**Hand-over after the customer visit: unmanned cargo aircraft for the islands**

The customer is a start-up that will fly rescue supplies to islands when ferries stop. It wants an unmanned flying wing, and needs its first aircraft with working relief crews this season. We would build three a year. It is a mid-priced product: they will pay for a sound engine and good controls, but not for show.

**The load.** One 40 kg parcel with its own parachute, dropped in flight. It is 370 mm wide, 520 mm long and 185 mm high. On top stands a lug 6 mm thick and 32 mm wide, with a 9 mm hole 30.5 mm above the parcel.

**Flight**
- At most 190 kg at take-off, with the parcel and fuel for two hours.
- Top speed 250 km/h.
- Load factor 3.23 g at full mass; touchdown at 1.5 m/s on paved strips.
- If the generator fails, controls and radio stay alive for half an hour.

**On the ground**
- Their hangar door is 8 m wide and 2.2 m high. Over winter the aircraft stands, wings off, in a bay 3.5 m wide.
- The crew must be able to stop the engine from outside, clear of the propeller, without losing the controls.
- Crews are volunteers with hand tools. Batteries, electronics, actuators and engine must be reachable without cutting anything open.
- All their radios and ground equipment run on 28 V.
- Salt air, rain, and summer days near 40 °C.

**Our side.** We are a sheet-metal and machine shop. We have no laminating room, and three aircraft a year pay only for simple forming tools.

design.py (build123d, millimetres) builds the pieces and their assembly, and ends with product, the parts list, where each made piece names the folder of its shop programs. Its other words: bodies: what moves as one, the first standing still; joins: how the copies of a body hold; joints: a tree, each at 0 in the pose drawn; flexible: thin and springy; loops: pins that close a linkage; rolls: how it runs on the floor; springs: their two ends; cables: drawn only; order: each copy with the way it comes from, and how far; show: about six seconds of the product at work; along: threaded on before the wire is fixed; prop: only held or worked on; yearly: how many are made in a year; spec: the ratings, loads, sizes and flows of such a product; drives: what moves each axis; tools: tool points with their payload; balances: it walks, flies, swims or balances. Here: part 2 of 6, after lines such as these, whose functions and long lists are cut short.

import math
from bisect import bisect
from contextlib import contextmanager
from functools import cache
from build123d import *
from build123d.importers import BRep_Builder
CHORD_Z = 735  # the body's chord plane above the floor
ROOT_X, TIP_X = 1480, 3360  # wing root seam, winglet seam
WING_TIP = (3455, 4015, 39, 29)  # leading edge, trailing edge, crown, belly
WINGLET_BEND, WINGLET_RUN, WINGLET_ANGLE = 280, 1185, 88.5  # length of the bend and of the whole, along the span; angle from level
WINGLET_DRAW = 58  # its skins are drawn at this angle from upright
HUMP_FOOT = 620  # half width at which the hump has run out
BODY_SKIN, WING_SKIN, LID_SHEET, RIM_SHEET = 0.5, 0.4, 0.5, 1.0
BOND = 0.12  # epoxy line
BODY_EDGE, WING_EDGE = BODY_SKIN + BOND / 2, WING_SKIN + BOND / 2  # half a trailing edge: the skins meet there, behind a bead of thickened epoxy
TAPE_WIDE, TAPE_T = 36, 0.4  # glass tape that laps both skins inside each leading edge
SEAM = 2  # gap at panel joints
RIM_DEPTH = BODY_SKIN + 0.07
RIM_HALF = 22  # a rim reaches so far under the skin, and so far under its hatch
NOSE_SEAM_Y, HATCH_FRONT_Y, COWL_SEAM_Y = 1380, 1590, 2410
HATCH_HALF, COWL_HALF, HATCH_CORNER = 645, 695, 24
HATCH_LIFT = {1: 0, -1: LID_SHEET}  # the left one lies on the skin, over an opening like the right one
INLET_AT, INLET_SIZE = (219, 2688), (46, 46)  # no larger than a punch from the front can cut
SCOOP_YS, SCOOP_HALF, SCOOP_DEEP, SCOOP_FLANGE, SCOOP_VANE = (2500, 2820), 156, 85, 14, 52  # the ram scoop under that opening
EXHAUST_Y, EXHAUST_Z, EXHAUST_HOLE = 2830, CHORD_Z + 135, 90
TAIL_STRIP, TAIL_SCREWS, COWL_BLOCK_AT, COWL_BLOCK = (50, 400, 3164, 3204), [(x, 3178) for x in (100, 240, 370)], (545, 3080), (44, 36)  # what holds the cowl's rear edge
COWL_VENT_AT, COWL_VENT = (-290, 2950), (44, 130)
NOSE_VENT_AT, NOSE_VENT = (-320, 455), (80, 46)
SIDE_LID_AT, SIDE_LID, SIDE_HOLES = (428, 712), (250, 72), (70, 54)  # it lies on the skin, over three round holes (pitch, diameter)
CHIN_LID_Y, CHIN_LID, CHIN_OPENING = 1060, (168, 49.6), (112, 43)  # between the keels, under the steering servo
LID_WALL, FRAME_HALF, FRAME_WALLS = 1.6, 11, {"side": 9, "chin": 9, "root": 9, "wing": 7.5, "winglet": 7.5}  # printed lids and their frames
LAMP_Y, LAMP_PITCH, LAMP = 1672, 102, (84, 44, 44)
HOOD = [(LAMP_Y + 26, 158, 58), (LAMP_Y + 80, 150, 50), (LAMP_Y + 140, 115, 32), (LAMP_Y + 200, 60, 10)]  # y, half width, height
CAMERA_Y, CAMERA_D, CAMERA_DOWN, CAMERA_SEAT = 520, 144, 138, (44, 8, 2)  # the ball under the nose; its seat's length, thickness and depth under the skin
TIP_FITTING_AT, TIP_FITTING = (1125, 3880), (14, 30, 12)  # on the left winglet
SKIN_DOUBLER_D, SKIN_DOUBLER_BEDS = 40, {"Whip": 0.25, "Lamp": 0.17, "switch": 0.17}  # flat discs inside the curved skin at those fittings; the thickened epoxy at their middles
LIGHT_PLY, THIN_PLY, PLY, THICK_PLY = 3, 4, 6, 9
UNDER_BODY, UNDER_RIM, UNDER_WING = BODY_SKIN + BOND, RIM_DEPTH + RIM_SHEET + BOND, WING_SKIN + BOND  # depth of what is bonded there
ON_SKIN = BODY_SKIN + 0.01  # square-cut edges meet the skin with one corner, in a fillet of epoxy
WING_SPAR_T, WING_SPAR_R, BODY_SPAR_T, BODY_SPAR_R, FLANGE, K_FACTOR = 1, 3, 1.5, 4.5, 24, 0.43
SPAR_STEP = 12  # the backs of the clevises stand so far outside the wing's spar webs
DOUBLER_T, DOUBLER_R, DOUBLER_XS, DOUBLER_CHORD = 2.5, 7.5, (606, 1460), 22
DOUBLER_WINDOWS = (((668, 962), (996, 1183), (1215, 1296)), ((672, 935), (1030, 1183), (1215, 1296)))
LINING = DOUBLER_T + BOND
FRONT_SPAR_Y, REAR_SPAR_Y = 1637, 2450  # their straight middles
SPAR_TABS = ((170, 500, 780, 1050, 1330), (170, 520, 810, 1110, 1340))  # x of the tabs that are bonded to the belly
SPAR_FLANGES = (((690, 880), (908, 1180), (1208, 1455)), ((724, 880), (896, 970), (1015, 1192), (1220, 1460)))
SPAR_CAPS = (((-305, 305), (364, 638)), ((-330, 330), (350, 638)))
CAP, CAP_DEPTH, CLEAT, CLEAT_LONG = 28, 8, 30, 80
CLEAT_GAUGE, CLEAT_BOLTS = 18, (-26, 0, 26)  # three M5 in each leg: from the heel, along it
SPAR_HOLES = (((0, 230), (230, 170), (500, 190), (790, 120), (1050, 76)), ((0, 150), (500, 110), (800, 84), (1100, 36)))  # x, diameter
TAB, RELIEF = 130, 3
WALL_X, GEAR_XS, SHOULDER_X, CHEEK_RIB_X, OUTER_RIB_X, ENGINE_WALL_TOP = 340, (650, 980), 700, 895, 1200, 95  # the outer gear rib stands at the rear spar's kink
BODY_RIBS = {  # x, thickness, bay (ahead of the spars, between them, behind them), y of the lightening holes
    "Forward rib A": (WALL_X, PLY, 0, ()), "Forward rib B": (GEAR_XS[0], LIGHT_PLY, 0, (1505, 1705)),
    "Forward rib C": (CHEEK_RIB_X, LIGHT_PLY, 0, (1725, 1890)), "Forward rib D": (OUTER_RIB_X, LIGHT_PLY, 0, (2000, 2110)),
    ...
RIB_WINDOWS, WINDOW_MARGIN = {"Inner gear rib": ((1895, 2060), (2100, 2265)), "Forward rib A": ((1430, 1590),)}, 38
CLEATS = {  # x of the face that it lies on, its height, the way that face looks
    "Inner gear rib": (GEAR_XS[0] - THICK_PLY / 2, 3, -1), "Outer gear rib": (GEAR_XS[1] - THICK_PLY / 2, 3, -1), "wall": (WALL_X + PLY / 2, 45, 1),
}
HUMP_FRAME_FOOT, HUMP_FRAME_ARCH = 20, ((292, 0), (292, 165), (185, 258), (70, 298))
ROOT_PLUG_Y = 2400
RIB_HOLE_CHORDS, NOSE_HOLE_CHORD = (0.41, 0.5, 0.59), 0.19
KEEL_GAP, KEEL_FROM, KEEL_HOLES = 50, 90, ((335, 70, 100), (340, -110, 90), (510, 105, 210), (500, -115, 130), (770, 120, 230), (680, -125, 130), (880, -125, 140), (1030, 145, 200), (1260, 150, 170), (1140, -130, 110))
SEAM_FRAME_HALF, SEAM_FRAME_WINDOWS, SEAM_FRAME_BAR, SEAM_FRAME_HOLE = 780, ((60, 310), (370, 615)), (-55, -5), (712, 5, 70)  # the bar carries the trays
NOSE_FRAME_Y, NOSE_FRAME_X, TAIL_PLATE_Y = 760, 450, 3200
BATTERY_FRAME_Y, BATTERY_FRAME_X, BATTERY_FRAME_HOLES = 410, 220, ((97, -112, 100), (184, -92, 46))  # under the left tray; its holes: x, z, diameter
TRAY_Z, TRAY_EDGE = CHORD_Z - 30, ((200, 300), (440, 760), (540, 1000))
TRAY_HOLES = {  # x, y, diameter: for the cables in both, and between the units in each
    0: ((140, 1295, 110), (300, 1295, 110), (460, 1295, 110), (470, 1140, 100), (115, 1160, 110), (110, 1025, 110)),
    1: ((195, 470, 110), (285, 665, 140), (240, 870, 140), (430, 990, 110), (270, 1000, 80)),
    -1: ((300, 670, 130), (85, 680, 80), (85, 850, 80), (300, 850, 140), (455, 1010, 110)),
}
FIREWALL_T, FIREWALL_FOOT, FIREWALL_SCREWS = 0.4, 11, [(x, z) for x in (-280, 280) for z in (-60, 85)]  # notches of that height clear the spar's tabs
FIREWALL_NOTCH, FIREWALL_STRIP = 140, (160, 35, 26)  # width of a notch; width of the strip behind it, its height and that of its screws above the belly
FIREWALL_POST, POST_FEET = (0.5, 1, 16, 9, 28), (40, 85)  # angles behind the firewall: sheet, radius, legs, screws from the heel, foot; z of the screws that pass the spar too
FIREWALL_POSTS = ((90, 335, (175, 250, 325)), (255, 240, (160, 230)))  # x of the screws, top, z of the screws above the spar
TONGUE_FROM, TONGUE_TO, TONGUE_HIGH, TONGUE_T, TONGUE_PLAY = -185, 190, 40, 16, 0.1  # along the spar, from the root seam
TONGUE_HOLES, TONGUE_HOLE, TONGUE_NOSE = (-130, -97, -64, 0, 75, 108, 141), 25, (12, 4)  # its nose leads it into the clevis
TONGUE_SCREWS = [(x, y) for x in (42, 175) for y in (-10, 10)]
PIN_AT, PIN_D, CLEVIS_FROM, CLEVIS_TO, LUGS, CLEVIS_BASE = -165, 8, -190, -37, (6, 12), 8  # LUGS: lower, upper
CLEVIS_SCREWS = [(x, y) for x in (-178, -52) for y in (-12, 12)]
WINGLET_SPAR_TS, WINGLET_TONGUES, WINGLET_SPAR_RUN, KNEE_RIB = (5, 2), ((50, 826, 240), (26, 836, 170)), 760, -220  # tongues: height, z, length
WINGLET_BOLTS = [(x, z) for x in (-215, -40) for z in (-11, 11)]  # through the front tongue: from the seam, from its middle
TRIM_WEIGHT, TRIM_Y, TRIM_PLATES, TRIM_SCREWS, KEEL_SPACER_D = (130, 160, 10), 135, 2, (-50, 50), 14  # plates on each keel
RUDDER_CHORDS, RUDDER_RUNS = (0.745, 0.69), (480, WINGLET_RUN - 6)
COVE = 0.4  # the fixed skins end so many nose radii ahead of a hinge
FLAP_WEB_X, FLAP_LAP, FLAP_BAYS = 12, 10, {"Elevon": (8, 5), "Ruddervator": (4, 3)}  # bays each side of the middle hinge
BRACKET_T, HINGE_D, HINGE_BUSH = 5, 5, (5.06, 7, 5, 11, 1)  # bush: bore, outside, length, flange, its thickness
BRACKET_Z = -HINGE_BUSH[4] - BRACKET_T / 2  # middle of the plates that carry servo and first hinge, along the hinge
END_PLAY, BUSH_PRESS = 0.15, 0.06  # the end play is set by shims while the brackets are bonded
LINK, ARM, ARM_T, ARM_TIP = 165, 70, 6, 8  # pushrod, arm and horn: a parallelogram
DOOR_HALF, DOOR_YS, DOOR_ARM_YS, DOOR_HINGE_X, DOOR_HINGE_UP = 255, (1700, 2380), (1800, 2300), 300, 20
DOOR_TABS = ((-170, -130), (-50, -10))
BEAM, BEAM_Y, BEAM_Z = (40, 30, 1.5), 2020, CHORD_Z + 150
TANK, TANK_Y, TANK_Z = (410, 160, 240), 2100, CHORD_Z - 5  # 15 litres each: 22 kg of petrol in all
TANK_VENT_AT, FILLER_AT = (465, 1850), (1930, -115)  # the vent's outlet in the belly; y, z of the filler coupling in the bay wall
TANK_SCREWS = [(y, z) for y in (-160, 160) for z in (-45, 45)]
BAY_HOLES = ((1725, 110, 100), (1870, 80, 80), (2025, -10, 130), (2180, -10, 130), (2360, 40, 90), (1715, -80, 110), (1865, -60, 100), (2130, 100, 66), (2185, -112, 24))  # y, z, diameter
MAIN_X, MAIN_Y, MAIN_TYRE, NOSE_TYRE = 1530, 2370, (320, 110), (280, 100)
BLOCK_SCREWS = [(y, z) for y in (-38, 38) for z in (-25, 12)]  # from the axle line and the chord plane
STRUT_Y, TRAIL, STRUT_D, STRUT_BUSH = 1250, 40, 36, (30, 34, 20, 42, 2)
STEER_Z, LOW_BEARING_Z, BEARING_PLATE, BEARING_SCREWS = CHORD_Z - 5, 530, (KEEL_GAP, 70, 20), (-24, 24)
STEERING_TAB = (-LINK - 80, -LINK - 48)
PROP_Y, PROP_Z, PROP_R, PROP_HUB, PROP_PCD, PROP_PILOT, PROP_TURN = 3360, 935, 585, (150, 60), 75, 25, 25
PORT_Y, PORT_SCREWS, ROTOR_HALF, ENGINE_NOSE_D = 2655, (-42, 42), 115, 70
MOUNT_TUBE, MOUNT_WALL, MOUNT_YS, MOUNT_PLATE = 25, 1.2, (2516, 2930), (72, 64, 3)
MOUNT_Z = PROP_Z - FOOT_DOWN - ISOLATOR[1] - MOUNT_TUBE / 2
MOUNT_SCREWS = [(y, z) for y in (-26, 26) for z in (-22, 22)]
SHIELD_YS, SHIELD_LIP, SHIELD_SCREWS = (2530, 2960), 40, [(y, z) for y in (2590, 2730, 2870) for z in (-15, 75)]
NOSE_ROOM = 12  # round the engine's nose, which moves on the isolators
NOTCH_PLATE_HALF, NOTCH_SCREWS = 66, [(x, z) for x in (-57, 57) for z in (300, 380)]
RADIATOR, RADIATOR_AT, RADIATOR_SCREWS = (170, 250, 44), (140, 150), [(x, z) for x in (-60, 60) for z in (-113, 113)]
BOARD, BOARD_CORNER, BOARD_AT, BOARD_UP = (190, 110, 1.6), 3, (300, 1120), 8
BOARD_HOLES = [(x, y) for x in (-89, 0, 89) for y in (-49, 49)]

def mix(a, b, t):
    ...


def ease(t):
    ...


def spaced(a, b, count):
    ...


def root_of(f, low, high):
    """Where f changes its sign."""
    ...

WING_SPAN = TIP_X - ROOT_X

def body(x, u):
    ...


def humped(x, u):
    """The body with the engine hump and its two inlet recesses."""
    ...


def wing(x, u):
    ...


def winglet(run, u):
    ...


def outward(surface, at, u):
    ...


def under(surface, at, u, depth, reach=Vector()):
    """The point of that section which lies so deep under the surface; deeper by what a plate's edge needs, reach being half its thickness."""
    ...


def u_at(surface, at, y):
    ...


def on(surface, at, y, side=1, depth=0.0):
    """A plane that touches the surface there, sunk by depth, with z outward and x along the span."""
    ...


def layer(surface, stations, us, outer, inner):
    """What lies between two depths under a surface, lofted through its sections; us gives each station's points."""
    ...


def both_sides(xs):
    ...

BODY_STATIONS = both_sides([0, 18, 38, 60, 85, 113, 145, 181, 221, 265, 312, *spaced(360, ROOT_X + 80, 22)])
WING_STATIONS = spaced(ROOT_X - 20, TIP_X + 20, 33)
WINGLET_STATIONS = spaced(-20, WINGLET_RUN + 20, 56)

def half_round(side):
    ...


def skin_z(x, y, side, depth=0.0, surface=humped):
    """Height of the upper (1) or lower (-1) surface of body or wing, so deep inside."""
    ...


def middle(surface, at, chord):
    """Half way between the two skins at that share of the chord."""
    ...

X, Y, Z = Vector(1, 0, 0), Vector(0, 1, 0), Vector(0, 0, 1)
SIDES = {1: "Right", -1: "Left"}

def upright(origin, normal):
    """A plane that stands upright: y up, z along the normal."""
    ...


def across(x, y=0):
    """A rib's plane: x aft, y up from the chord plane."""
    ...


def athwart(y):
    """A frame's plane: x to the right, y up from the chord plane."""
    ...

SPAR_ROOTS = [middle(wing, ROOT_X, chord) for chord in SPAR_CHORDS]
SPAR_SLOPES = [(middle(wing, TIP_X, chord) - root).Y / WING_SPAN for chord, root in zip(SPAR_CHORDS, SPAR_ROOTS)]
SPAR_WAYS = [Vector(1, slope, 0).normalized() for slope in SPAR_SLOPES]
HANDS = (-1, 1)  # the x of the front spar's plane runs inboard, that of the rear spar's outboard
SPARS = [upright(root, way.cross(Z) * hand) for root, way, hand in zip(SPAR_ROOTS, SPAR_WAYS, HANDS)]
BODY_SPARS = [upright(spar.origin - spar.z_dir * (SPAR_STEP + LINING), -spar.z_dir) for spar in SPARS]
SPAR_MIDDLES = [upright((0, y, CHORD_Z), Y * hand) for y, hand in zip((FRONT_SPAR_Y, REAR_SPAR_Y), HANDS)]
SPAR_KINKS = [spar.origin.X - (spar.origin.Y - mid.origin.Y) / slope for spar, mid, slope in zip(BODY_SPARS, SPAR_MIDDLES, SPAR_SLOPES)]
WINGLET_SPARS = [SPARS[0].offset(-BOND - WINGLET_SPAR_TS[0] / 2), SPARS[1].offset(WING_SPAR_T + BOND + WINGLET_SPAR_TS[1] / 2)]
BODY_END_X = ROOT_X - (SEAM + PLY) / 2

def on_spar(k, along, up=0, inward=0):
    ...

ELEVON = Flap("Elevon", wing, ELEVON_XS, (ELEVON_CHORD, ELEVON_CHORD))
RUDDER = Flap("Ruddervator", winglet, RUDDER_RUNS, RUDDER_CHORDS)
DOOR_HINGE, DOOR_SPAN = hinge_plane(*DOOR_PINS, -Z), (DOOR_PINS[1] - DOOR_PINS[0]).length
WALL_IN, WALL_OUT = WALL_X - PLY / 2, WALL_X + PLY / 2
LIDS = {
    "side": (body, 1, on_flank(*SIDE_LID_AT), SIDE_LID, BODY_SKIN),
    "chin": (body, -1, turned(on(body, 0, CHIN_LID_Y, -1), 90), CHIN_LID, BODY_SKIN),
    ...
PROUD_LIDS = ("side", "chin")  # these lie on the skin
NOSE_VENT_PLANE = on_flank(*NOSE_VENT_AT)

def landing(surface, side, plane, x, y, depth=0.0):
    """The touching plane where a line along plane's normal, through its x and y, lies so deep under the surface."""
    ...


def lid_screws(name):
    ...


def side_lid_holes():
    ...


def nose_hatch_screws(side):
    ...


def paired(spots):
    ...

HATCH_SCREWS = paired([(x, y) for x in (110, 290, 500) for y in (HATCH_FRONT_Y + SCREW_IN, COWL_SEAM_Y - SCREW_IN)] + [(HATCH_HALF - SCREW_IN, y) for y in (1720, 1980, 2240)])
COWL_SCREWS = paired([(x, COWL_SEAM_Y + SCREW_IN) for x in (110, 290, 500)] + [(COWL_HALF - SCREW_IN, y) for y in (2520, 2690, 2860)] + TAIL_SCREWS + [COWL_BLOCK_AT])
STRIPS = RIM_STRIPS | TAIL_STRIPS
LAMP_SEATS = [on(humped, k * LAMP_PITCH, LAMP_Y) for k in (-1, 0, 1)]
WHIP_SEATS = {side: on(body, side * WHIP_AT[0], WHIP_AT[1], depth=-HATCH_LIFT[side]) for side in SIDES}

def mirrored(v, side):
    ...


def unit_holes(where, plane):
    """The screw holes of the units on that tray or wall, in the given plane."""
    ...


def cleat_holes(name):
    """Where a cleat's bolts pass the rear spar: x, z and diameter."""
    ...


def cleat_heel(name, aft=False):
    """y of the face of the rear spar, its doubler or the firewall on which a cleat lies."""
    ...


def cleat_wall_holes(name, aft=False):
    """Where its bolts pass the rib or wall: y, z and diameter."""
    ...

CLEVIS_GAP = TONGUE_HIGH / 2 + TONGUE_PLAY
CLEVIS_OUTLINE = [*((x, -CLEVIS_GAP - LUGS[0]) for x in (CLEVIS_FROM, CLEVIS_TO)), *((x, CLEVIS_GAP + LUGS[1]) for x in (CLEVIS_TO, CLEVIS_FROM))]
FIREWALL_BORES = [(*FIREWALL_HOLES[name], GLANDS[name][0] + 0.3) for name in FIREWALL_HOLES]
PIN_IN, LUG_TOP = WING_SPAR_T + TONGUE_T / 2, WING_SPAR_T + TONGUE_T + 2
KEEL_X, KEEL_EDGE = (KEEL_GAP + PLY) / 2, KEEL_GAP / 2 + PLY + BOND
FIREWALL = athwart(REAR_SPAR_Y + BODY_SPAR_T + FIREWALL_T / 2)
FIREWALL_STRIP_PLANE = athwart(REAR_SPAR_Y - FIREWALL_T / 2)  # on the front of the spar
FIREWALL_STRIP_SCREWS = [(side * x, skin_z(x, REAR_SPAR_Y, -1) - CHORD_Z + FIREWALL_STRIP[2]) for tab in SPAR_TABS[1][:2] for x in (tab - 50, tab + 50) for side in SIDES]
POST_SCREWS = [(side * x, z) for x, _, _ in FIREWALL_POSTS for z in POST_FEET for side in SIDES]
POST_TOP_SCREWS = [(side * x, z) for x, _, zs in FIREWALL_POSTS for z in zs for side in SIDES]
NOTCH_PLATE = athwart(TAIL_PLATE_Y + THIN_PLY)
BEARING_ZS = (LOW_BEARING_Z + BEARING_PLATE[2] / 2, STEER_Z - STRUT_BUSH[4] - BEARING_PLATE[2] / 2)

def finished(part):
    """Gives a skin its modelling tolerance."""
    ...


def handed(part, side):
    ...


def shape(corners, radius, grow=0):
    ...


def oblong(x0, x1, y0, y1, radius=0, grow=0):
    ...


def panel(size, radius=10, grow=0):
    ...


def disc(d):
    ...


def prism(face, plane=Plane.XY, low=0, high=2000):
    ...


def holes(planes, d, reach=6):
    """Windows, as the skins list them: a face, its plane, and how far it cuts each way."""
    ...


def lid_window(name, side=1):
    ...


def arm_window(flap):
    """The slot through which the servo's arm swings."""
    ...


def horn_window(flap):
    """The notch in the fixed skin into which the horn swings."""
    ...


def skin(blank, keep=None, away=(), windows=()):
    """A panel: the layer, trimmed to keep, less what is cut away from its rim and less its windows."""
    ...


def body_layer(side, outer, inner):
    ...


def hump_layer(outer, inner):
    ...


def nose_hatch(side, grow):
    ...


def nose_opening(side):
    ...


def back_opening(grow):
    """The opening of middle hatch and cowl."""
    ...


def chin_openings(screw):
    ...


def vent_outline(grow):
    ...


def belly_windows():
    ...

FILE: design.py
def make_body_skin(side):
    keep = prism(oblong(-ROOT_X + SEAM / 2, ROOT_X - SEAM / 2, NOSE_SEAM_Y + SEAM / 2, PROP_Y - 10))
    if side > 0:
        return finished(skin(body_layer(1, 0, BODY_SKIN), keep, [prism(back_opening(SEAM / 2))]))
    return finished(skin(body_layer(-1, 0, BODY_SKIN), keep, windows=belly_windows()))


def nose_hatch_windows(side):
    return holes(nose_hatch_screws(side), 4.5) + holes([WHIP_SEATS[side]], 8.4)


def make_nose_hatch(side):
    return finished(skin(body_layer(1, -HATCH_LIFT[side], LID_SHEET - HATCH_LIFT[side]), prism(nose_hatch(side, -SEAM / 2)), windows=nose_hatch_windows(side)))


def nose_rim_windows(side):
    return [nose_opening(side), *holes(nose_hatch_screws(side), 5.4)]  # for M4 clinch nuts


def make_nose_rim(side):
    return finished(skin(body_layer(1, RIM_DEPTH, RIM_DEPTH + RIM_SHEET), prism(nose_hatch(side, RIM_HALF if side > 0 else 4)), windows=nose_rim_windows(side)))


def middle_hatch_windows():
    return holes(HATCH_SCREWS, 4.5) + holes(LAMP_SEATS, 8.4)


def make_middle_hatch():
    keep = prism(oblong(-HATCH_HALF, HATCH_HALF, HATCH_FRONT_Y, COWL_SEAM_Y, 12, -SEAM / 2))
    return finished(skin(hump_layer(0, LID_SHEET), keep, windows=middle_hatch_windows()))


def cowl_windows():
    exhaust = on(humped, root_of(lambda x: skin_z(x, EXHAUST_Y, 1) - EXHAUST_Z, WALL_X, HUMP_FOOT), EXHAUST_Y)
    vent = (panel(COWL_VENT[::-1], 18), upright(on(humped, *COWL_VENT_AT).origin, X), 60)
    inlets = [(panel(INLET_SIZE, 21), upright(seat.origin, -Y), 40) for seat in paired([INLET_AT])]
    return [*inlets, *holes([exhaust], EXHAUST_HOLE, 30), vent, *holes(COWL_SCREWS, 4.5)]


def make_cowl():
    half, front = COWL_HALF - SEAM / 2, COWL_SEAM_Y + SEAM / 2
    tails = [[Vector(x, body(x, 1)[1] - 1) for x in spaced(*ends, 20)] for ends in ((half, 80), (-80, -half))]
    outline = bounded(*([Vector(p)] for p in ((-half, front + 8), (8 - half, front), (half - 8, front), (half, front + 8))), *tails)
    return finished(skin(hump_layer(0, LID_SHEET), prism(outline), windows=cowl_windows()))


def strip_screws(name):
    x0, x1, y0, y1 = STRIPS[name]
    return [seat for seat in HATCH_SCREWS + COWL_SCREWS if x0 < seat.origin.X < x1 and y0 < seat.origin.Y < y1]


def strip_windows(name):
    return holes(strip_screws(name), 5.4)


def make_strip(name):
    """One of the lands on which middle hatch and cowl lie."""
    return finished(skin(hump_layer(RIM_DEPTH, RIM_DEPTH + RIM_SHEET), prism(oblong(*STRIPS[name])), windows=strip_windows(name)))


def make_cowl_block(side):
    """Bonded on the belly skin, with an insert for a screw in the cowl's trailing edge."""
    (x0, y0), (wide, long) = COWL_BLOCK_AT, COWL_BLOCK

    def cross_section(x):
        corners = [(x, y0 + k * long / 2, skin_z(x, y0 + k * long / 2, face, depth)) for face, depth in ((-1, ON_SKIN), (1, LID_SHEET + 0.05)) for k in (face, -face)]
        return Face(Wire.make_polygon(corners))

    with BuildPart() as part:
        loft([cross_section(x) for x in spaced(x0 - wide / 2, x0 + wide / 2, 5)])
        add(prism(disc(INSERT[0]), on(humped, x0, y0), -INSERT[1] - 3, 5), mode=Mode.SUBTRACT)
    return handed(part.part, side)


def make_scoop():
    """It faces forward under the belly and turns the cooling air up into the engine bay; two vanes stiffen its floor."""
    (front, back), half, wall = SCOOP_YS, SCOOP_HALF, LID_WALL
    lip, heel = skin_z(0, front, -1) - SCOOP_DEEP, skin_z(half, back, -1) + 4

    def side_view(grow):
        floor = [Vector(front, lip - grow), Vector(mix(front, back, 0.55) + grow / 2, lip + 22 - grow), Vector(back + 1.5 * grow, heel)]
        return Face(Wire([Edge.make_three_point_arc(*floor), *Wire.make_polygon([floor[-1], (front, heel), floor[0]], close=False).edges()]))

    def belly(outer, inner):
        return layer(body, spaced(-200, 200, 21), lambda x: [-u_at(body, x, y) for y in spaced(front - 20, back + 40, 13)], outer, inner)

    rim = prism(oblong(-half - SCOOP_FLANGE, half + SCOOP_FLANGE, front, back + SCOOP_FLANGE, 5))
    with BuildPart() as part:
        add(prism(side_view(wall), Plane.YZ, -half - wall, half + wall))
        add(belly(-BOND - wall, 5) & rim)
        for x0, x1 in ((-half, -SCOOP_VANE - wall), (-SCOOP_VANE, SCOOP_VANE), (SCOOP_VANE + wall, half)):
            add(prism(side_view(0), Plane.YZ, x0, x1), mode=Mode.SUBTRACT)
        add(belly(-BOND, 90), mode=Mode.SUBTRACT)
    return part.part


def make_door(side):
    keep = prism(oblong(0, DOOR_HALF, *DOOR_YS, 12, -SEAM))
    return finished(handed(skin(body_layer(-1, 0, LID_SHEET), keep), side))


def cove(flap):
    """What a control surface takes out of the fixed skins."""
    ends = (-1, flap.long + 1)
    corners = [(-COVE * flap.radius(z), z) for z in ends] + [(400, z) for z in reversed(ends)]
    return prism(shape(corners, 0), Plane(flap.plane.origin, flap.plane.x_dir, -flap.plane.y_dir), -90, 90)


def wing_windows(face):
    return [lid_window("wing"), arm_window(ELEVON), horn_window(ELEVON)] if face < 0 else []


@cache
def wing_skin(face):
    keep = prism(oblong(ROOT_X + SEAM / 2, TIP_X - SEAM / 2, 0, 5000))
    return skin(layer(wing, WING_STATIONS, half_round(face), 0, WING_SKIN), keep, [cove(ELEVON)], wing_windows(face))


def make_wing_skin(side, face):
    return finished(handed(wing_skin(face), side))


WINGLET_PULL = Z.rotate(Axis.Y, -WINGLET_DRAW)
WINGLET_SPLIT = 0.0006  # in u: half a bond line at the leading edge


@cache
def winglet_parting(run):
    """Where the two winglet skins meet: the line from which both draw off their tools."""
    return root_of(lambda u: outward(winglet, run, u).dot(WINGLET_PULL), -0.2, 0.21)


def winglet_points(face):
    return lambda run: spaced(winglet_parting(run) + face * WINGLET_SPLIT, face, 21)


def along_draw(face, plane, reach):
    """The same window in the outer skin, cut the way that skin is drawn."""
    touch = landing(winglet, -1, plane, 0, 0, WING_SKIN / 2)
    size, way = face.bounding_box().size, plane.x_dir - touch.z_dir * plane.x_dir.dot(touch.z_dir)
    sight = Plane(touch.origin, way - WINGLET_PULL * way.dot(WINGLET_PULL), WINGLET_PULL)
    return panel((size.X, -size.Y * touch.z_dir.dot(WINGLET_PULL)), 0), sight, reach


def winglet_windows(face):
    return [lid_window("winglet")] if face > 0 else [along_draw(*arm_window(RUDDER)), along_draw(*horn_window(RUDDER))]


def winglet_trim(face):
    """What is trimmed off along the draw: all above the cap, the ruddervator's cove, and the trailing edge under it."""
    hinge, sight = RUDDER.plane, Plane(RUDDER.plane.origin, Y, -WINGLET_PULL)

    def point(z, u):
        run = root_of(lambda run: hinge.to_local_coords(Vector(winglet(run, u))).Z - z, WINGLET_BEND, WINGLET_RUN + 50)
        return under(winglet, run, u, WING_SKIN / 2)

    def cove_edge(z):
        return face * root_of(lambda u: hinge.to_local_coords(point(z, face * u)).X + COVE * RUDDER.radius(z), 0.5, 1)

    high, low, last = RUDDER.long + 0.7, -1, face * 0.999
    top = [flat_in(sight, point(high, u)) for u in spaced(winglet_parting(WINGLET_RUN), cove_edge(high), 15)]
    foot = [flat_in(sight, point(low, u)) for u in spaced(cove_edge(low), last, 5)]
    tail = [flat_in(sight, under(winglet, run, last, WING_SKIN / 2)) for run in spaced(-20, RUDDER_RUNS[0] - 40, 24)[::-1]]
    corners = (tail[-1] + X * 300, top[-1] + (300, 100), top[0] + (-40, 100), top[0] - X * 40)
    return prism(bounded(top, foot, tail, *([p] for p in corners)), sight, -700, 700)


@cache
def winglet_skin(face):
    root = prism(panel((900, 900), 0), across(TIP_X + SEAM / 2, WING_TIP[1] - 250), -100, 0)
    return skin(layer(winglet, WINGLET_STATIONS, winglet_points(face), 0, WING_SKIN), None, [root, winglet_trim(face)], winglet_windows(face))


def make_winglet_skin(side, face):
    return finished(handed(winglet_skin(face), side))


def flap_contour(flap, z, face, depth):
    """Nose, top of the nose, both ends of the flank, and the end of the lap of a control surface, so deep under its outside."""
    radius, chord = flap.radius(z) - depth, flap.tail(z).normalized()
    edge = flap.tail(z) + Y * face * (WING_EDGE - depth)
    heel = edge - chord * FLAP_LAP
    angle = math.degrees(math.atan2(heel.Y, heel.X) + face * math.acos(radius / heel.length))
    nose, crown, flank = (Vector(radius, 0).rotate(Axis.Z, a) for a in (face * 180, face * 130, angle))
    return [p + Z * z for p in (nose, crown, flank, heel, edge)]


def flap_layer(flap, face, ends):
    wires = []
    for z in spaced(*ends, 9):
        a, b = flap_contour(flap, z, face, 0), flap_contour(flap, z, face, WING_SKIN)
        corners = [*a[2:], *b[:1:-1]]
        lines = [Edge.make_line(*pair) for pair in zip(corners, corners[1:])]
        wires.append(Wire([Edge.make_three_point_arc(*a[:3]), *lines, Edge.make_three_point_arc(*b[2::-1]), Edge.make_line(b[0], a[0])]))
    return Solid.make_loft(wires)


def make_flap_skin(flap, side, face):
    """In the hinge's plane; the left one is mirrored along the hinge."""
    with BuildPart() as part:
        add(flap_layer(flap, face, (END_PLAY + ARM_T + BOND, flap.long - END_PLAY)))
        with Locations((2, 0, flap.brackets[1] + 0.5)):
            Box(80, 120, BRACKET_T + 5, align=(Align.MAX, Align.CENTER, Align.CENTER), mode=Mode.SUBTRACT)  # for the middle hinge
        if side < 0:
            mirror(about=Plane.XY, mode=Mode.REPLACE)
    return finished(part.part)


def tape_points(surface, at):
    """Across a leading edge, half the tape's width each way from the line on which the skins meet."""
    seam = winglet_parting(at) if surface is winglet else 0
    ends = [root_of(lambda u: math.dist(surface(at, u), surface(at, seam)) - TAPE_WIDE / 2, seam, face * 0.5) for face in (-1, 1)]
    return spaced(*ends, 13)


TAPES = {  # surface, stations, depth
    "body": (body, [*(x for x in BODY_STATIONS if 0 < x < ROOT_X - 30), ROOT_X - SEAM], UNDER_BODY),
    "wing": (wing, spaced(ROOT_X + SEAM, TIP_X - SEAM, 17), UNDER_WING),
    "winglet": (winglet, spaced(SEAM, WINGLET_RUN - 30, 60), UNDER_WING),
}


def make_tape(name, side):
    surface, stations, depth = TAPES[name]
    return finished(handed(layer(surface, stations, lambda at: tape_points(surface, at), depth, depth + TAPE_T), side))


def local_layer(name, outer, inner):
    surface, face = LIDS[name][:2]
    stations = {body: BODY_STATIONS, wing: WING_STATIONS, winglet: WINGLET_STATIONS}[surface]
    return layer(surface, stations, half_round(face), outer, inner)


def make_lid(name, side=1):
    _, _, plane, size, _ = LIDS[name]
    outer = -LID_WALL if name in PROUD_LIDS else 0
    return handed(skin(local_layer(name, outer, outer + LID_WALL), prism(panel(size), plane, -25, 25), windows=holes(lid_screws(name), 3.4)), side)


def make_lid_frame(name, side=1):
    """Bonded under the skin, with a rebate for the lid and pilot holes for its screws."""
    _, _, plane, size, thick = LIDS[name]
    rebate = local_layer(name, -1, LID_WALL + 0.02) & prism(panel(size, grow=SEAM / 2), plane, -30, 30)
    opening = prism(panel(size, 20, -FRAME_HALF - 2), plane, -30, 30)
    ring = prism(panel(size, grow=FRAME_HALF), plane, -30, 25)
    return handed(skin(local_layer(name, thick + BOND, FRAME_WALLS[name]), ring, [opening, rebate], holes(lid_screws(name), 2.4, 14)), side)


def make_side_lid_frame():
    """Bonded under the skin, with pilot holes for the lid's screws."""
    blank, outline = local_layer("side", UNDER_BODY, FRAME_WALLS["side"]), prism(panel(SIDE_LID, grow=4), LIDS["side"][2], -30, 25)
    return skin(blank, outline, windows=holes(side_lid_holes(), SIDE_HOLES[1], 15) + holes(lid_screws("side"), 2.4, 14))


def make_chin_lid_frame():
    return skin(local_layer("chin", UNDER_BODY, FRAME_WALLS["chin"]), prism(panel(CHIN_LID), LIDS["chin"][2], -30, 25), windows=chin_openings(2.4))


def make_tip_fitting():
    wide, long, high = TIP_FITTING
    with BuildPart() as part:
        with BuildSketch():
            Ellipse(wide / 2, long / 2)
        with BuildSketch(Plane.XY.offset(high)):
            Ellipse(wide / 3, long / 3)
        loft()
    return part.part


def make_nose_vent():
    """A dark duct behind the opening in the flank; it cools the batteries."""
    with BuildPart() as part:
        add(prism(vent_outline(5), NOSE_VENT_PLANE, -28, 5))
        add(prism(vent_outline(0.5), NOSE_VENT_PLANE, -26, 6), mode=Mode.SUBTRACT)
        with Locations(NOSE_VENT_PLANE.location * Pos(NOSE_VENT[0] / 2, 0, -18)):
            Box(20, NOSE_VENT[1] - 20, 12, mode=Mode.SUBTRACT)
        add(body_layer(1, -12, BODY_SKIN + BOND), mode=Mode.SUBTRACT)
    return part.part


def make_lamp_hood():
    """The fairing behind the three lamps."""

    def arch(y, half, high, wall):
        floor = skin_z(half, y, 1) - 12
        top = [Vector(x * (half - wall), y, skin_z(x * half, y, 1) + h * high - wall) for x, h in ((-1, 0), (-0.86, 0.78), (-0.45, 0.96), (0, 1), (0.45, 0.96), (0.86, 0.78), (1, 0))]
        ends = [Vector(p.X * 1.02, y, floor - wall) for p in (top[0], top[-1])]
        return Face(Wire([Edge.make_spline([ends[0], *top, ends[1]], parameters=[0.4, 1, 2, 3, 4, 5, 6, 7, 7.6]), Edge.make_line(ends[1], ends[0])]))

    with BuildPart() as part:
        loft([arch(*row, 0) for row in HOOD])
        loft([arch(y + LID_WALL * (1 if y == HOOD[0][0] else -1), half, high, LID_WALL) for y, half, high in HOOD], mode=Mode.SUBTRACT)
        add(layer(humped, spaced(-200, 200, 21), lambda x: [u_at(body, x, y) for y in spaced(LAMP_Y, LAMP_Y + 240, 13)], -BOND, 60), mode=Mode.SUBTRACT)
    return part.part


# ---- Plates and folded sheet
def plate(outline, thick, holes=(), windows=()):
    """A flat piece about its middle plane. holes: x, y, diameter."""
    with BuildPart() as part:
        with BuildSketch(Plane.XY.offset(-thick / 2)):
            add(outline)
            for x, y, d in holes:
                with Locations((x, y)):
                    Circle(d / 2, mode=Mode.SUBTRACT)
            for opening in windows:
                add(opening, mode=Mode.SUBTRACT)
        extrude(amount=thick)
    return part.part


def sized(spots, d, x0=0, y0=0):
    return [(x0 + x, y0 + y, d) for x, y in spots]


def polar(radius, angle):
    return Vector(radius, 0).rotate(Axis.Z, angle)


def flat_in(plane, point):
    local = plane.to_local_coords(point)
    return Vector(local.X, local.Y)


def bounded(*curves):
    """The face inside runs of points: a spline through each, and a line from each to the next."""
    edges = [Edge.make_spline(run) for run in curves if len(run) > 1]
    edges += [Edge.make_line(a[-1], b[0]) for a, b in zip(curves, curves[1:] + curves[:1])]
    face = Face(Wire(edges))
    return face if face.normal_at().Z > 0 else -face


def section(surface, plane, thick, at, depth, top=None, tail=0.95):
    """The aerofoil in a plate's plane, so deep under the lower skin and the top one; at is a station near the plane."""

    def point(u):
        sunk, station = mix(depth, top or depth, ease(0.5 + 3 * u)), at
        while True:
            here, there = (plane.to_local_coords(under(surface, station + k, u, sunk, plane.z_dir * thick / 2)) for k in (0, 1))
            if abs(here.Z) < 0.01:
                return Vector(here.X, here.Y)
            station -= here.Z / (there.Z - here.Z)

    return bounded([point(u) for u in spaced(-tail, tail, 61)])


def skin_line(plane, x0, x1, zs, face, depth, surface=body):
    """Points along an upright plate's edge, clear of the skin at both of its faces zs."""
    points = []
    for x in spaced(x0, x1, int(abs(x1 - x0) / 25) + 4):
        spots = [plane.from_local_coords((x, 0, z)) for z in zs]
        height = face * min(face * skin_z(abs(p.X), p.Y, face, depth, surface) for p in spots)
        points.append(plane.from_local_coords((x, height - plane.origin.Z)))
    return points


def profile(plane, x0, x1, thick, top=UNDER_BODY, surface=body, foot=ON_SKIN):
    """An upright plate across the body, from skin to skin."""
    zs = (-thick / 2, thick / 2)
    return bounded(*([flat_in(plane, p) for p in run] for run in (skin_line(plane, x0, x1, zs, -1, foot), skin_line(plane, x1, x0, zs, 1, top, surface))))


def beyond(plane, thick, wall):
    """The half of a plate's plane that lies on the z side of a wall, a bond line away from it."""
    normal = Vector(wall.z_dir.dot(plane.x_dir), wall.z_dir.dot(plane.y_dir))
    away = (BOND + abs(wall.z_dir.dot(plane.z_dir)) * thick / 2 - wall.to_local_coords(plane.origin).Z) / normal.length
    way = normal.normalized()
    return shape([way * (away + i) + Z.cross(way) * j for i, j in ((0, -5000), (9000, -5000), (9000, 5000), (0, 5000))], 0)


def behind_tape(surface, at, plane, thick):
    """The half of a rib's plane that lies clear of the tape in the leading edge."""
    y = max(surface(at + thick / 2, u)[1] for u in tape_points(surface, at + thick / 2)) + (4 if surface is winglet else 1)
    return beyond(plane, thick, Plane((0, y, 0), X, Y))


def cutout(plane, x0, x1, margin, radius, levels=(None, None)):
    """A window in an upright plate that leaves a margin under each skin, or ends at the given levels."""
    corners = []
    for face, ends, level in zip((-1, 1), ((x0, x1), (x1, x0)), levels):
        run = [flat_in(plane, p) for p in skin_line(plane, *ends, (0,), face, margin)]
        sag = max(face * (mix(run[0].Y, run[-1].Y, k / (len(run) - 1)) - p.Y) for k, p in enumerate(run))
        corners += [(p.X, p.Y - face * sag if level is None else level) for p in (run[0], run[-1])]
    return shape(corners, radius)


def lightening(surface, plane, at, chord, most):
    """A round hole half way between the skins."""
    u = math.sqrt(chord)
    centre = flat_in(plane, middle(surface, at, chord))
    return centre.X, centre.Y, min(most, round(0.55 * (Vector(surface(at, u)) - Vector(surface(at, -u))).length))

class Folded:
    """A folded sheet: flat panels, each with its plane as folded and its place in the blank, and the bends between them."""

    def __init__(self, plane, thick, radius, k=K_FACTOR):
        self.thick, self.radius, self.k, self.bends = thick, radius, k, []
        self.panels = [{"plane": plane, "flat": Location()}]

    def fold(self, parent, a, b, angle):
        """A new panel, left of the line from a to b at which its bend begins."""
        a, b = flat_in(parent["plane"], a), flat_in(parent["plane"], b)
        edge = Location(a, (0, 0, math.degrees(math.atan2((b - a).Y, (b - a).X))))
        allowance = math.radians(abs(angle)) * (self.radius + self.k * self.thick)
        pivot = Pos(0, 0, self.thick + self.radius if angle > 0 else -self.radius)
        start = parent["plane"].location * edge
        self.bends.append({"start": start, "pivot": start * pivot, "flat": parent["flat"] * edge, "long": (b - a).length, "allowance": allowance, "angle": angle})
        self.panels.append({"plane": Plane(start * pivot * Rot(angle, 0, 0) * pivot.inverse()), "flat": parent["flat"] * edge * Pos(0, allowance)})
        return self.panels[-1]

    def flange(self, parent, web, x0, x1, face, surface, depth):
        """Folds a flange that lies under a skin; gives the ends of its bend's first line."""

        def height(x, z):
            p = web.from_local_coords((x, 0, z))
            return face * (skin_z(abs(p.X), p.Y, face, depth, surface) - p.Z)

        near = self.radius + self.thick
        rise = sum(height(x1, z) - height(x0, z) for z in (near, FLANGE)) / (2 * (x1 - x0))
        lean = sum(height(x, FLANGE) - height(x, near) for x in (x0, x1)) / (2 * (FLANGE - near))
        level = min(height(x, z) - rise * x - lean * z for x in spaced(x0, x1, 7) for z in spaced(near / 2, FLANGE, 4))
        angle = round(90 - math.degrees(math.atan(lean / math.hypot(1, rise))), 1)
        back = near * math.tan(math.radians(angle / 2))
        ends = [web.from_local_coords((x, face * (level + rise * x - back * math.hypot(1, rise)))) for x in (x0, x1)][::face]
        self.fold(parent, *ends, angle)["face"] = oblong(0, (ends[1] - ends[0]).length, 0, FLANGE - back)
        return ends

    def cap(self, parent, web, x0, x1):
        """Folds the upper edge square into the box, clear of the hatches; gives the ends of its bend's first line."""

        def height(x):
            spots = [web.from_local_coords((x, 0, z)) for z in (0, -CAP)]
            return min(skin_z(abs(p.X), p.Y, 1, CAP_DEPTH, body) - p.Z for p in spots) - self.radius - self.thick

        ends = [web.from_local_coords((x, height(x))) for x in (x0, x1)]
        self.fold(parent, *ends, -90)["face"] = oblong(0, (ends[1] - ends[0]).length, 0, CAP - self.radius)
        return ends

    def part(self):
        solids = [prism(p["face"], p["plane"], 0, self.thick) for p in self.panels]
        for bend in self.bends:
            edge = bend["start"] * Plane.XZ.location * oblong(0, bend["long"], 0, self.thick).face()
            pivot = Plane(bend["pivot"])
            solids.append(Solid.revolve(edge, abs(bend["angle"]), Axis(pivot.origin, pivot.x_dir * math.copysign(1, bend["angle"]))))
        with BuildPart() as part:
            add(solids)
        return part.part


def pierced(face, plane, spots):
    """A panel's outline less its holes, which are given by a point and a diameter."""
    return face - [Pos(flat_in(plane, point)) * disc(d) for point, d in spots] if spots else face


def upright_on(plane, side):
    return upright(mirrored(plane.origin, side), mirrored(plane.z_dir, side))


def spar_x(spar, x):
    """Where a spar's plane crosses that x, along the plane."""
    return (x - spar.origin.X) / spar.x_dir.X


# ---- Centre body frame
def firewall_holes(*cleats):
    return sized(FIREWALL_SCREWS + FIREWALL_STRIP_SCREWS + POST_SCREWS, 4.5) + FIREWALL_BORES + [(side * x, z, d) for name in cleats for x, z, d in cleat_holes(name) for side in SIDES]


def clevis_holes(k, side):
    return [(mirrored(on_spar(k, *spot), side), 6.6) for spot in CLEVIS_SCREWS]


def body_spar(k):
    """A web from root to root, kinked twice, with tabs, flanges and caps folded from its edges."""
    centre, sheet = SPAR_MIDDLES[k], Folded(SPAR_MIDDLES[k], BODY_SPAR_T, BODY_SPAR_R)
    sweep, zs = math.atan(SPAR_SLOPES[k]), (0, BODY_SPAR_T)
    back = (BODY_SPAR_R + k * BODY_SPAR_T) * math.tan(sweep / 2)
    half = SPAR_KINKS[k] - back

    def dress(panel, web, x0, x1, extra):
        plane, (a, b) = panel["plane"], sorted(spar_x(web, x) for x in (x0, x1))
        face = bounded(*([flat_in(plane, p) for p in run] for run in (skin_line(web, a, b, zs, -1, UNDER_BODY), skin_line(web, b, a, zs, 1, UNDER_RIM))))

        def within(spans):
            found = {tuple(sorted(spar_x(web, side * x) for x in span)) for span in spans for side in SIDES}
            return sorted(span for span in found if a < span[0] and span[1] < b)

        tabs = [(x - TAB / 2, x + TAB / 2) for x in SPAR_TABS[k]]
        folds = [sheet.flange(panel, web, *span, up, body, UNDER_BODY) for up, spans in ((-1, tabs), (1, SPAR_FLANGES[k])) for span in within(spans)]
        for ends in folds + [sheet.cap(panel, web, *span) for span in within(SPAR_CAPS[k])]:
            p, q = (flat_in(plane, end) for end in ends)
            tab, long = Location(p, (0, 0, math.degrees(math.atan2((q - p).Y, (q - p).X)))), (q - p).length
            face -= [tab * oblong(-RELIEF, long + RELIEF, 0, 60), *(tab * oblong(x0, x0 + RELIEF, -RELIEF, 9, 1) for x0 in (-RELIEF, long))]
        spots = [(web.from_local_coords((spar_x(web, x), 0)), d) for size, d in SPAR_HOLES[k] for x in both_sides([size]) if a < spar_x(web, x) < b]
        spots = [(Vector(p.X, p.Y, middle(body, p.X, u_at(body, p.X, p.Y) ** 2).Z), d) for p, d in spots]
        panel["face"] = pierced(face, plane, spots + extra)

    firewall = [(Vector(x, REAR_SPAR_Y, CHORD_Z + z), d) for x, z, d in firewall_holes(*CLEATS)]
    dress(sheet.panels[0], centre, -half, half, firewall if k else [])
    for side in SIDES:
        ends = [Vector(side * half, centre.origin.Y, skin_z(half + 5, centre.origin.Y, face, 8, body)) for face in (1, -1)]
        arm = sheet.fold(sheet.panels[0], *ends[:: -side * HANDS[k]], HANDS[k] * math.degrees(sweep))
        dress(arm, upright_on(BODY_SPARS[k], side), side * (SPAR_KINKS[k] + back * math.cos(sweep)), side * (BODY_END_X - PLY / 2 - 1.5), clevis_holes(k, side))
    return sheet


def make_body_spar(k):
    return body_spar(k).part()


def doubler_face(k, web, side, x0, x1, spots):
    """A length of doubler in its own plane: two chords with posts at the ribs and a pad for the clevis. Its first post passes under the spar's cap."""

    def span(*xs):
        return sorted(spar_x(web, side * x) for x in xs)

    (a, b), zs = span(x0, x1), (0, DOUBLER_T)
    face = bounded(*([flat_in(web, p) for p in run] for run in (skin_line(web, a, b, zs, -1, UNDER_BODY), skin_line(web, b, a, zs, 1, UNDER_RIM))))
    openings = [cutout(web, *span(*xs), DOUBLER_CHORD, 10) for xs in DOUBLER_WINDOWS[k] if x0 < xs[0] < x1]
    if x0 == DOUBLER_XS[0]:
        end = SPAR_CAPS[k][-1][1] + 2 * RELIEF
        level = flat_in(web, skin_line(web, *span(end, end), zs, 1, CAP_DEPTH + 2 * BODY_SPAR_R + 4)[0]).Y
        openings.append(oblong(*span(x0 - 20, end), level, level + 100, 6))
    return pierced(face - openings, web, spots)


def make_front_doubler():
    return plate(doubler_face(0, BODY_SPARS[0].offset(-LINING), 1, *DOUBLER_XS, clevis_holes(0, 1)), DOUBLER_T)


def rear_doubler(side):
    """Folded round the kink."""
    centre, arm_web = SPAR_MIDDLES[1].offset(-LINING), upright_on(BODY_SPARS[1].offset(-LINING), side)
    sheet, sweep = Folded(centre, DOUBLER_T, DOUBLER_R), math.atan(SPAR_SLOPES[1])
    kink, back = SPAR_KINKS[1] + LINING * math.tan(sweep / 2), (DOUBLER_R + DOUBLER_T) * math.tan(sweep / 2)
    bolts = [(Vector(side * x, REAR_SPAR_Y, CHORD_Z + z), d) for name in CLEATS if name != "wall" for x, z, d in cleat_holes(name)]
    sheet.panels[0]["face"] = doubler_face(1, centre, side, DOUBLER_XS[0], kink - back, bolts)
    ends = [Vector(side * (kink - back), centre.origin.Y, skin_z(kink + 5, centre.origin.Y, face, UNDER_RIM + 1, body)) for face in (1, -1)]
    arm = sheet.fold(sheet.panels[0], *ends[::-side], math.degrees(sweep))
    arm["face"] = arm["plane"].location.inverse() * arm_web.location * doubler_face(1, arm_web, side, kink + back * math.cos(sweep), DOUBLER_XS[1], clevis_holes(1, side))
    return sheet


def make_rear_doubler(side):
    return rear_doubler(side).part()


def cleat():
    """An angle that is bonded and bolted to a rib or wall and to the rear spar; its heel lies along y."""
    sheet, back, half = Folded(Plane.XY, BODY_SPAR_T, BODY_SPAR_R), BODY_SPAR_T + BODY_SPAR_R, CLEAT_LONG / 2
    sheet.panels[0]["face"] = oblong(-CLEAT, -back, -half, half) - [Pos(-CLEAT_GAUGE, y) * disc(5.5) for y in CLEAT_BOLTS]
    leg = sheet.fold(sheet.panels[0], Vector(-back, half), Vector(-back, -half), 90)
    leg["face"] = oblong(0, CLEAT_LONG, 0, CLEAT - back) - [Pos(half + y, CLEAT_GAUGE - back) * disc(5.5) for y in CLEAT_BOLTS]
    return sheet


def make_cleat():
    return cleat().part()


def rib_outline(x, thick, bay):
    """A rib of the centre body, ahead of the spars (0), between them (1) or behind them (2)."""
    plane = across(x)
    front, rear = (SPAR_MIDDLES[k] if x < SPAR_KINKS[k] else BODY_SPARS[k] for k in (0, 1))
    lining = LINING * (x > DOUBLER_XS[0])
    walls = ([front.offset(BODY_SPAR_T), -athwart(NOSE_SEAM_Y + THICK_PLY / 2)], [-front.offset(-lining), -rear.offset(-lining)], [rear.offset(BODY_SPAR_T)])[bay]
    covered = x < COWL_HALF + RIM_HALF
    face = section(body, plane, thick, x, ON_SKIN, UNDER_RIM if covered else ON_SKIN, 0.965)
    for wall in walls:
        face &= beyond(plane, thick, wall)
    return face & behind_tape(body, x, plane, thick)


def rib_hole(x, y, most=170):
    return lightening(body, across(x), x, u_at(body, x, y) ** 2, most)


def make_body_rib(name):
    x, thick, bay, ys = BODY_RIBS[name]
    found = [rib_hole(x, y) for y in ys]
    if thick == THICK_PLY:
        found += sized(BLOCK_SCREWS, 6.6, MAIN_Y) + cleat_wall_holes(name)
    if name == "Plug rib":
        found.append(rib_hole(x, ROOT_PLUG_Y, 16.5))
    windows = [cutout(across(x), *ys, WINDOW_MARGIN, 35) for ys in RIB_WINDOWS.get(name, ())]
    return plate(rib_outline(x, thick, bay), thick, found, windows)


def door_bracket_slot(z, tab):
    wall = DOOR_HINGE_X - WALL_X
    corners = [(tab[0] - BOND, -1), (tab[1] + BOND, -1), (tab[1] + BOND, 1), (tab[0] - BOND, 1)]
    return shape([flat_in(across(WALL_X), DOOR_HINGE.from_local_coords((x, wall, z + k * (BRACKET_T / 2 + BOND)))) for x, k in corners], 0)


def make_bay_wall():
    slots = [door_bracket_slot(BRACKET_Z, tab) for tab in DOOR_TABS] + [door_bracket_slot(DOOR_SPAN - BRACKET_Z, DOOR_TABS[1])]
    beam = Pos(BEAM_Y, BEAM_Z - CHORD_Z) * panel([size + 2 * BOND for size in BEAM[:2]], 2)
    found = sized(TANK_SCREWS, 6.6, TANK_Y, TANK_Z - CHORD_Z) + [*BAY_HOLES, (*FILLER_AT, 16.5), *cleat_wall_holes("wall")]
    return plate(rib_outline(WALL_X, PLY, 1), PLY, found + sized(unit_holes("bay wall", across(WALL_X)), 4.5), [*slots, beam])


def make_engine_wall(side):
    plane, ends = across(WALL_X), (cleat_heel("wall", True) + BOND, TAIL_PLATE_Y - THIN_PLY / 2 - BOND)
    foot = [flat_in(plane, p) for p in skin_line(plane, *ends, (-PLY / 2, PLY / 2), -1, ON_SKIN)]
    outline = bounded(foot, [Vector(ends[1], ENGINE_WALL_TOP - 30)], [Vector(ends[1] - 80, ENGINE_WALL_TOP)], [Vector(ends[0], ENGINE_WALL_TOP)])
    found = [hole for y in MOUNT_YS for hole in sized(MOUNT_SCREWS, 6.6, y, MOUNT_Z - CHORD_Z)] + sized(unit_holes(f"{SIDES[side].lower()} wall", plane), 4.5)
    return plate(outline, PLY, found + cleat_wall_holes("wall", True) + (sized(SHIELD_SCREWS, 4.5) if side > 0 else []))


def tongue_window(x, k, z0, z1, high, level, play, gap=1):
    """The opening in a rib at x for what runs along spar k between z0 and z1 of its plane, with play at its sides and a gap above and below."""
    spots = [on_spar(k, (x + dx - ROOT_X - z * SPARS[k].z_dir.X) / SPAR_WAYS[k].X, 0, z).Y for dx in (-PLY / 2, PLY / 2) for z in (z0, z1)]
    return oblong(min(spots) - play, max(spots) + play, level - CHORD_Z - high / 2 - gap, level - CHORD_Z + high / 2 + gap, 2)


def root_windows(x, gap=1):
    return [tongue_window(x, k, WING_SPAR_T, WING_SPAR_T + TONGUE_T, TONGUE_HIGH, SPAR_ROOTS[k].Z, 6, gap) for k in (0, 1)]


def tip_windows(x):
    middles = [SPARS[k].to_local_coords(WINGLET_SPARS[k].origin).Z for k in (0, 1)]
    return [tongue_window(x, k, z - t / 2, z + t / 2, *WINGLET_TONGUES[k][:2], (16, 2)[k]) for k, (z, t) in enumerate(zip(middles, WINGLET_SPAR_TS))]


def rib_holes(surface, x, at, chords):
    return [lightening(surface, across(x), at, chord, round(0.065 * (surface(at, 1)[1] - surface(at, 0)[1]))) for chord in chords]


def make_body_end_rib():
    found = rib_holes(body, BODY_END_X, BODY_END_X, (NOSE_HOLE_CHORD, *RIB_HOLE_CHORDS))
    outline = section(body, across(BODY_END_X), PLY, BODY_END_X, UNDER_BODY) & behind_tape(body, BODY_END_X, across(BODY_END_X), PLY)
    return plate(outline, PLY, found, root_windows(BODY_END_X))


def make_seam_frame():
    plane, (x, z, d), (low, high) = athwart(NOSE_SEAM_Y), SEAM_FRAME_HOLE, SEAM_FRAME_BAR
    spans = [sorted(side * x for x in xs) for xs in SEAM_FRAME_WINDOWS for side in SIDES]
    windows = [cutout(plane, *xs, WINDOW_MARGIN, 16, levels) for xs in spans for levels in ((None, low), (high, None))]
    return plate(profile(plane, -SEAM_FRAME_HALF, SEAM_FRAME_HALF, THICK_PLY), THICK_PLY, [(side * x, z, d) for side in SIDES], windows)


def make_hump_frame():
    """An arch between the bay walls, which carries the land under the seam of middle hatch and cowl."""
    outline = profile(athwart(COWL_SEAM_Y), -WALL_IN + BOND / 2, WALL_IN - BOND / 2, PLY, UNDER_RIM - BOND / 2, humped) & oblong(-ROOT_X, ROOT_X, HUMP_FRAME_FOOT, 900)
    return plate(outline, PLY, windows=[shape([*HUMP_FRAME_ARCH, *((-x, z) for x, z in reversed(HUMP_FRAME_ARCH))], 15)])


def make_camera_seat():
    return plate(panel((KEEL_GAP - 2 * BOND, CAMERA_SEAT[0]), 2), CAMERA_SEAT[1], [(0, 0, 16)])  # M16


def make_skin_doubler(stud):
    return plate(disc(SKIN_DOUBLER_D), RIM_SHEET, [(0, 0, stud + 0.4)])


def make_keel():
    level = STEER_Z - CHORD_Z
    outline = section(body, across(KEEL_X), PLY, KEEL_X, UNDER_BODY) & oblong(KEEL_FROM, NOSE_SEAM_Y - THICK_PLY / 2 - BOND, -400, 400)
    screws = sized([(y, z - CHORD_Z) for y in BEARING_SCREWS for z in BEARING_ZS], 5.5, STRUT_Y) + sized([(TRIM_Y, z) for z in TRIM_SCREWS], 6.6)
    arms = [oblong(y - 36, y + 36, level - 3, level + 14, 5) for y in (STRUT_Y, STRUT_Y - LINK)]
    tab = Pos(STRUT_Y, level + BRACKET_Z) * oblong(STEERING_TAB[0] - BOND, STEERING_TAB[1] + BOND, -BRACKET_T / 2 - BOND, BRACKET_T / 2 + BOND)
    return plate(outline, PLY, [*KEEL_HOLES, *screws], [*arms, tab])


def make_trim_weight():
    return plate(panel(TRIM_WEIGHT[:2], 12), TRIM_WEIGHT[2], sized([(0, z) for z in TRIM_SCREWS], 6.6))


def make_keel_spacer():
    return rounds((KEEL_SPACER_D, 0, KEEL_GAP), bore=6)  # M6 through


def under_tray(y, reach, thick):
    """The outline of a frame between keel, tray and chin."""
    return profile(athwart(y), KEEL_EDGE, reach, thick) & oblong(0, ROOT_X, -400, TRAY_Z - CHORD_Z - THIN_PLY - BOND)


def make_nose_frame():
    return plate(under_tray(NOSE_FRAME_Y, NOSE_FRAME_X, PLY), PLY, [(120, -125, 110), (270, -110, 84)])


def make_battery_frame():
    return plate(under_tray(BATTERY_FRAME_Y, BATTERY_FRAME_X, LIGHT_PLY), LIGHT_PLY, BATTERY_FRAME_HOLES)


def make_tray(side):
    end = NOSE_SEAM_Y - THICK_PLY / 2 - BOND
    corners = [(KEEL_EDGE, TRAY_EDGE[0][1]), *TRAY_EDGE, (TRAY_EDGE[-1][0], end), (KEEL_EDGE, end)]
    found = sized(unit_holes(f"{SIDES[side].lower()} tray", Plane.XY), 4.5) + [(side * x, y, d) for x, y, d in TRAY_HOLES[0] + TRAY_HOLES[side]]
    return plate(shape([(side * x, y) for x, y in corners][::side], 0), THIN_PLY, found + (sized(BOARD_HOLES, 4.2, *BOARD_AT) if side > 0 else []))


def make_firewall():
    """It fills the section under the cowl, from one tail rib to the other, but for notches over the spar's tabs; a bead of fireproof sealant round its edge is not drawn"""
    half = SHOULDER_X - THIN_PLY / 2 - 1
    notches = []
    for x in both_sides(SPAR_TABS[1][:2]):
        a, b = ((end, skin_z(abs(end), REAR_SPAR_Y, -1, FIREWALL_FOOT) - CHORD_Z) for end in (x - FIREWALL_NOTCH / 2, x + FIREWALL_NOTCH / 2))
        notches.append(shape([(a[0], -400), (b[0], -400), b, a], 0))
    found = firewall_holes("wall", "Inner gear rib") + sized(POST_TOP_SCREWS, 4.5)
    return plate(profile(FIREWALL, -half, half, FIREWALL_T, UNDER_RIM, humped, UNDER_BODY), FIREWALL_T, found, notches)


def make_firewall_strip(k):
    """It covers a notch of the firewall from the front of the spar."""
    (wide, high, _), x = FIREWALL_STRIP, SPAR_TABS[1][k]
    x0, x1 = x - wide / 2, x + wide / 2
    top = skin_z(x1, REAR_SPAR_Y, -1) - CHORD_Z + high
    outline = profile(FIREWALL_STRIP_PLANE, x0, x1, FIREWALL_T, foot=UNDER_BODY) & oblong(0, ROOT_X, -400, top)
    return plate(outline, FIREWALL_T, [(i, z, 4.5) for i, z in FIREWALL_STRIP_SCREWS if x0 < i < x1])


def firewall_post(k):
    """An angle that stiffens the firewall above the spar; its heel lies along y, from the chord plane."""
    (thick, radius, wide, gauge, foot), (_, top, zs) = FIREWALL_POST, FIREWALL_POSTS[k]
    sheet, back = Folded(Plane.XY, thick, radius), thick + radius
    sheet.panels[0]["face"] = oblong(-wide, -back, foot, top) - [Pos(-gauge, z) * disc(4.5) for z in (*POST_FEET, *zs)]
    leg = sheet.fold(sheet.panels[0], Vector(-back, top), Vector(-back, foot), 90)
    leg["face"] = oblong(0, top - foot, 0, wide - back)
    return sheet


def make_firewall_post(k):
    return firewall_post(k).part()


def make_tail_plate():
    """It carries the radiators; the cooling air leaves through it, just ahead of the propeller."""
    outline = profile(athwart(TAIL_PLATE_Y), -TAIL_STRIP[1], TAIL_STRIP[1], THIN_PLY, UNDER_RIM - BOND / 2, humped)
    half = ENGINE_NOSE_D / 2 + NOSE_ROOM
    notch = Pos(0, PROP_Z - CHORD_Z) * oblong(-half, half, -half, 600, half - 1)
    outlets = [Pos(side * RADIATOR_AT[0], RADIATOR_AT[1]) * panel((RADIATOR[0] - 34, RADIATOR[1] - 60), 15) for side in SIDES]
    found = [hole for side in SIDES for hole in sized(RADIATOR_SCREWS, 5.5, side * RADIATOR_AT[0], RADIATOR_AT[1])]
    return plate(outline, THIN_PLY, found + sized(NOTCH_SCREWS, 2.2), [notch, *outlets])


def make_notch_plate():
    """It closes the notch by which the engine goes in, so that the air has to pass the radiators."""
    level = PROP_Z - CHORD_Z
    outline = profile(NOTCH_PLATE, -NOTCH_PLATE_HALF, NOTCH_PLATE_HALF, THIN_PLY, UNDER_RIM + 1, humped) & oblong(-ROOT_X, ROOT_X, level, 900)
    return plate(outline, THIN_PLY, [(0, level, ENGINE_NOSE_D + 2 * NOSE_ROOM), *sized(NOTCH_SCREWS, 3.4)])


def make_clevis(hand):
    """In its spar's plane; a channel that takes the wing's bending moment from the tongue. The bolt draws its walls onto the tongue; the upper one is tapped."""
    floor = CLEVIS_BASE - SPAR_STEP
    with BuildPart() as part:
        with BuildSketch(Plane.XY.offset(-SPAR_STEP)):
            Polygon(*[(hand * x, y) for x, y in CLEVIS_OUTLINE][::hand], align=None)
            with Locations([(hand * x, y) for x, y in CLEVIS_SCREWS]):
                Circle(3, mode=Mode.SUBTRACT)  # M6
        extrude(amount=CLEVIS_BASE)
        for y, way in ((-CLEVIS_GAP, -1), (CLEVIS_GAP, 1)):
            lug = LUGS[way > 0]
            mouth = [(CLEVIS_FROM, y), (CLEVIS_TO - 3, y), (CLEVIS_TO, y + way), (CLEVIS_TO, y + way * lug), (CLEVIS_FROM, y + way * lug)]
            with BuildSketch(Plane.XY.offset(floor)):
                Polygon(*[(hand * x, y) for x, y in mouth][:: hand * way], align=None)
            extrude(amount=LUG_TOP - floor)
            with Locations(Location((hand * PIN_AT, y + way * lug / 2, PIN_IN), (90, 0, 0))):
                Cylinder(PIN_D / 2 if way > 0 else PIN_D / 2 + 0.1, lug, mode=Mode.SUBTRACT)
    return part.part


def tongue_outline():
    (long, less), half = TONGUE_NOSE, TONGUE_HIGH / 2
    edge = [(TONGUE_FROM, less - half), (TONGUE_FROM + long, -half), (TONGUE_TO, -half)]
    return edge + [(x, -y) for x, y in reversed(edge)]


def make_tongue():
    """Milled to fit the clevis. The clevises are bonded and their screws tightened while the wing's own tongues are bolted in them, so that both line up."""
    with BuildPart() as part:
        add(plate(shape(tongue_outline(), 0), TONGUE_T, sized(TONGUE_SCREWS, 6) + [(x, 0, TONGUE_HOLE) for x in TONGUE_HOLES]))
        with Locations(Location((PIN_AT, 0, 0), (90, 0, 0))):
            Cylinder(PIN_D / 2 + 0.2, TONGUE_HIGH, mode=Mode.SUBTRACT)
    return part.part


# ---- Wing and winglet frame
def winglet_bolts():
    """On the back of the front spar's web."""
    return [on_spar(0, WING_SPAN / SPAR_WAYS[0].X + x, WINGLET_TONGUES[0][1] + z - SPAR_ROOTS[0].Z) for x, z in WINGLET_BOLTS]
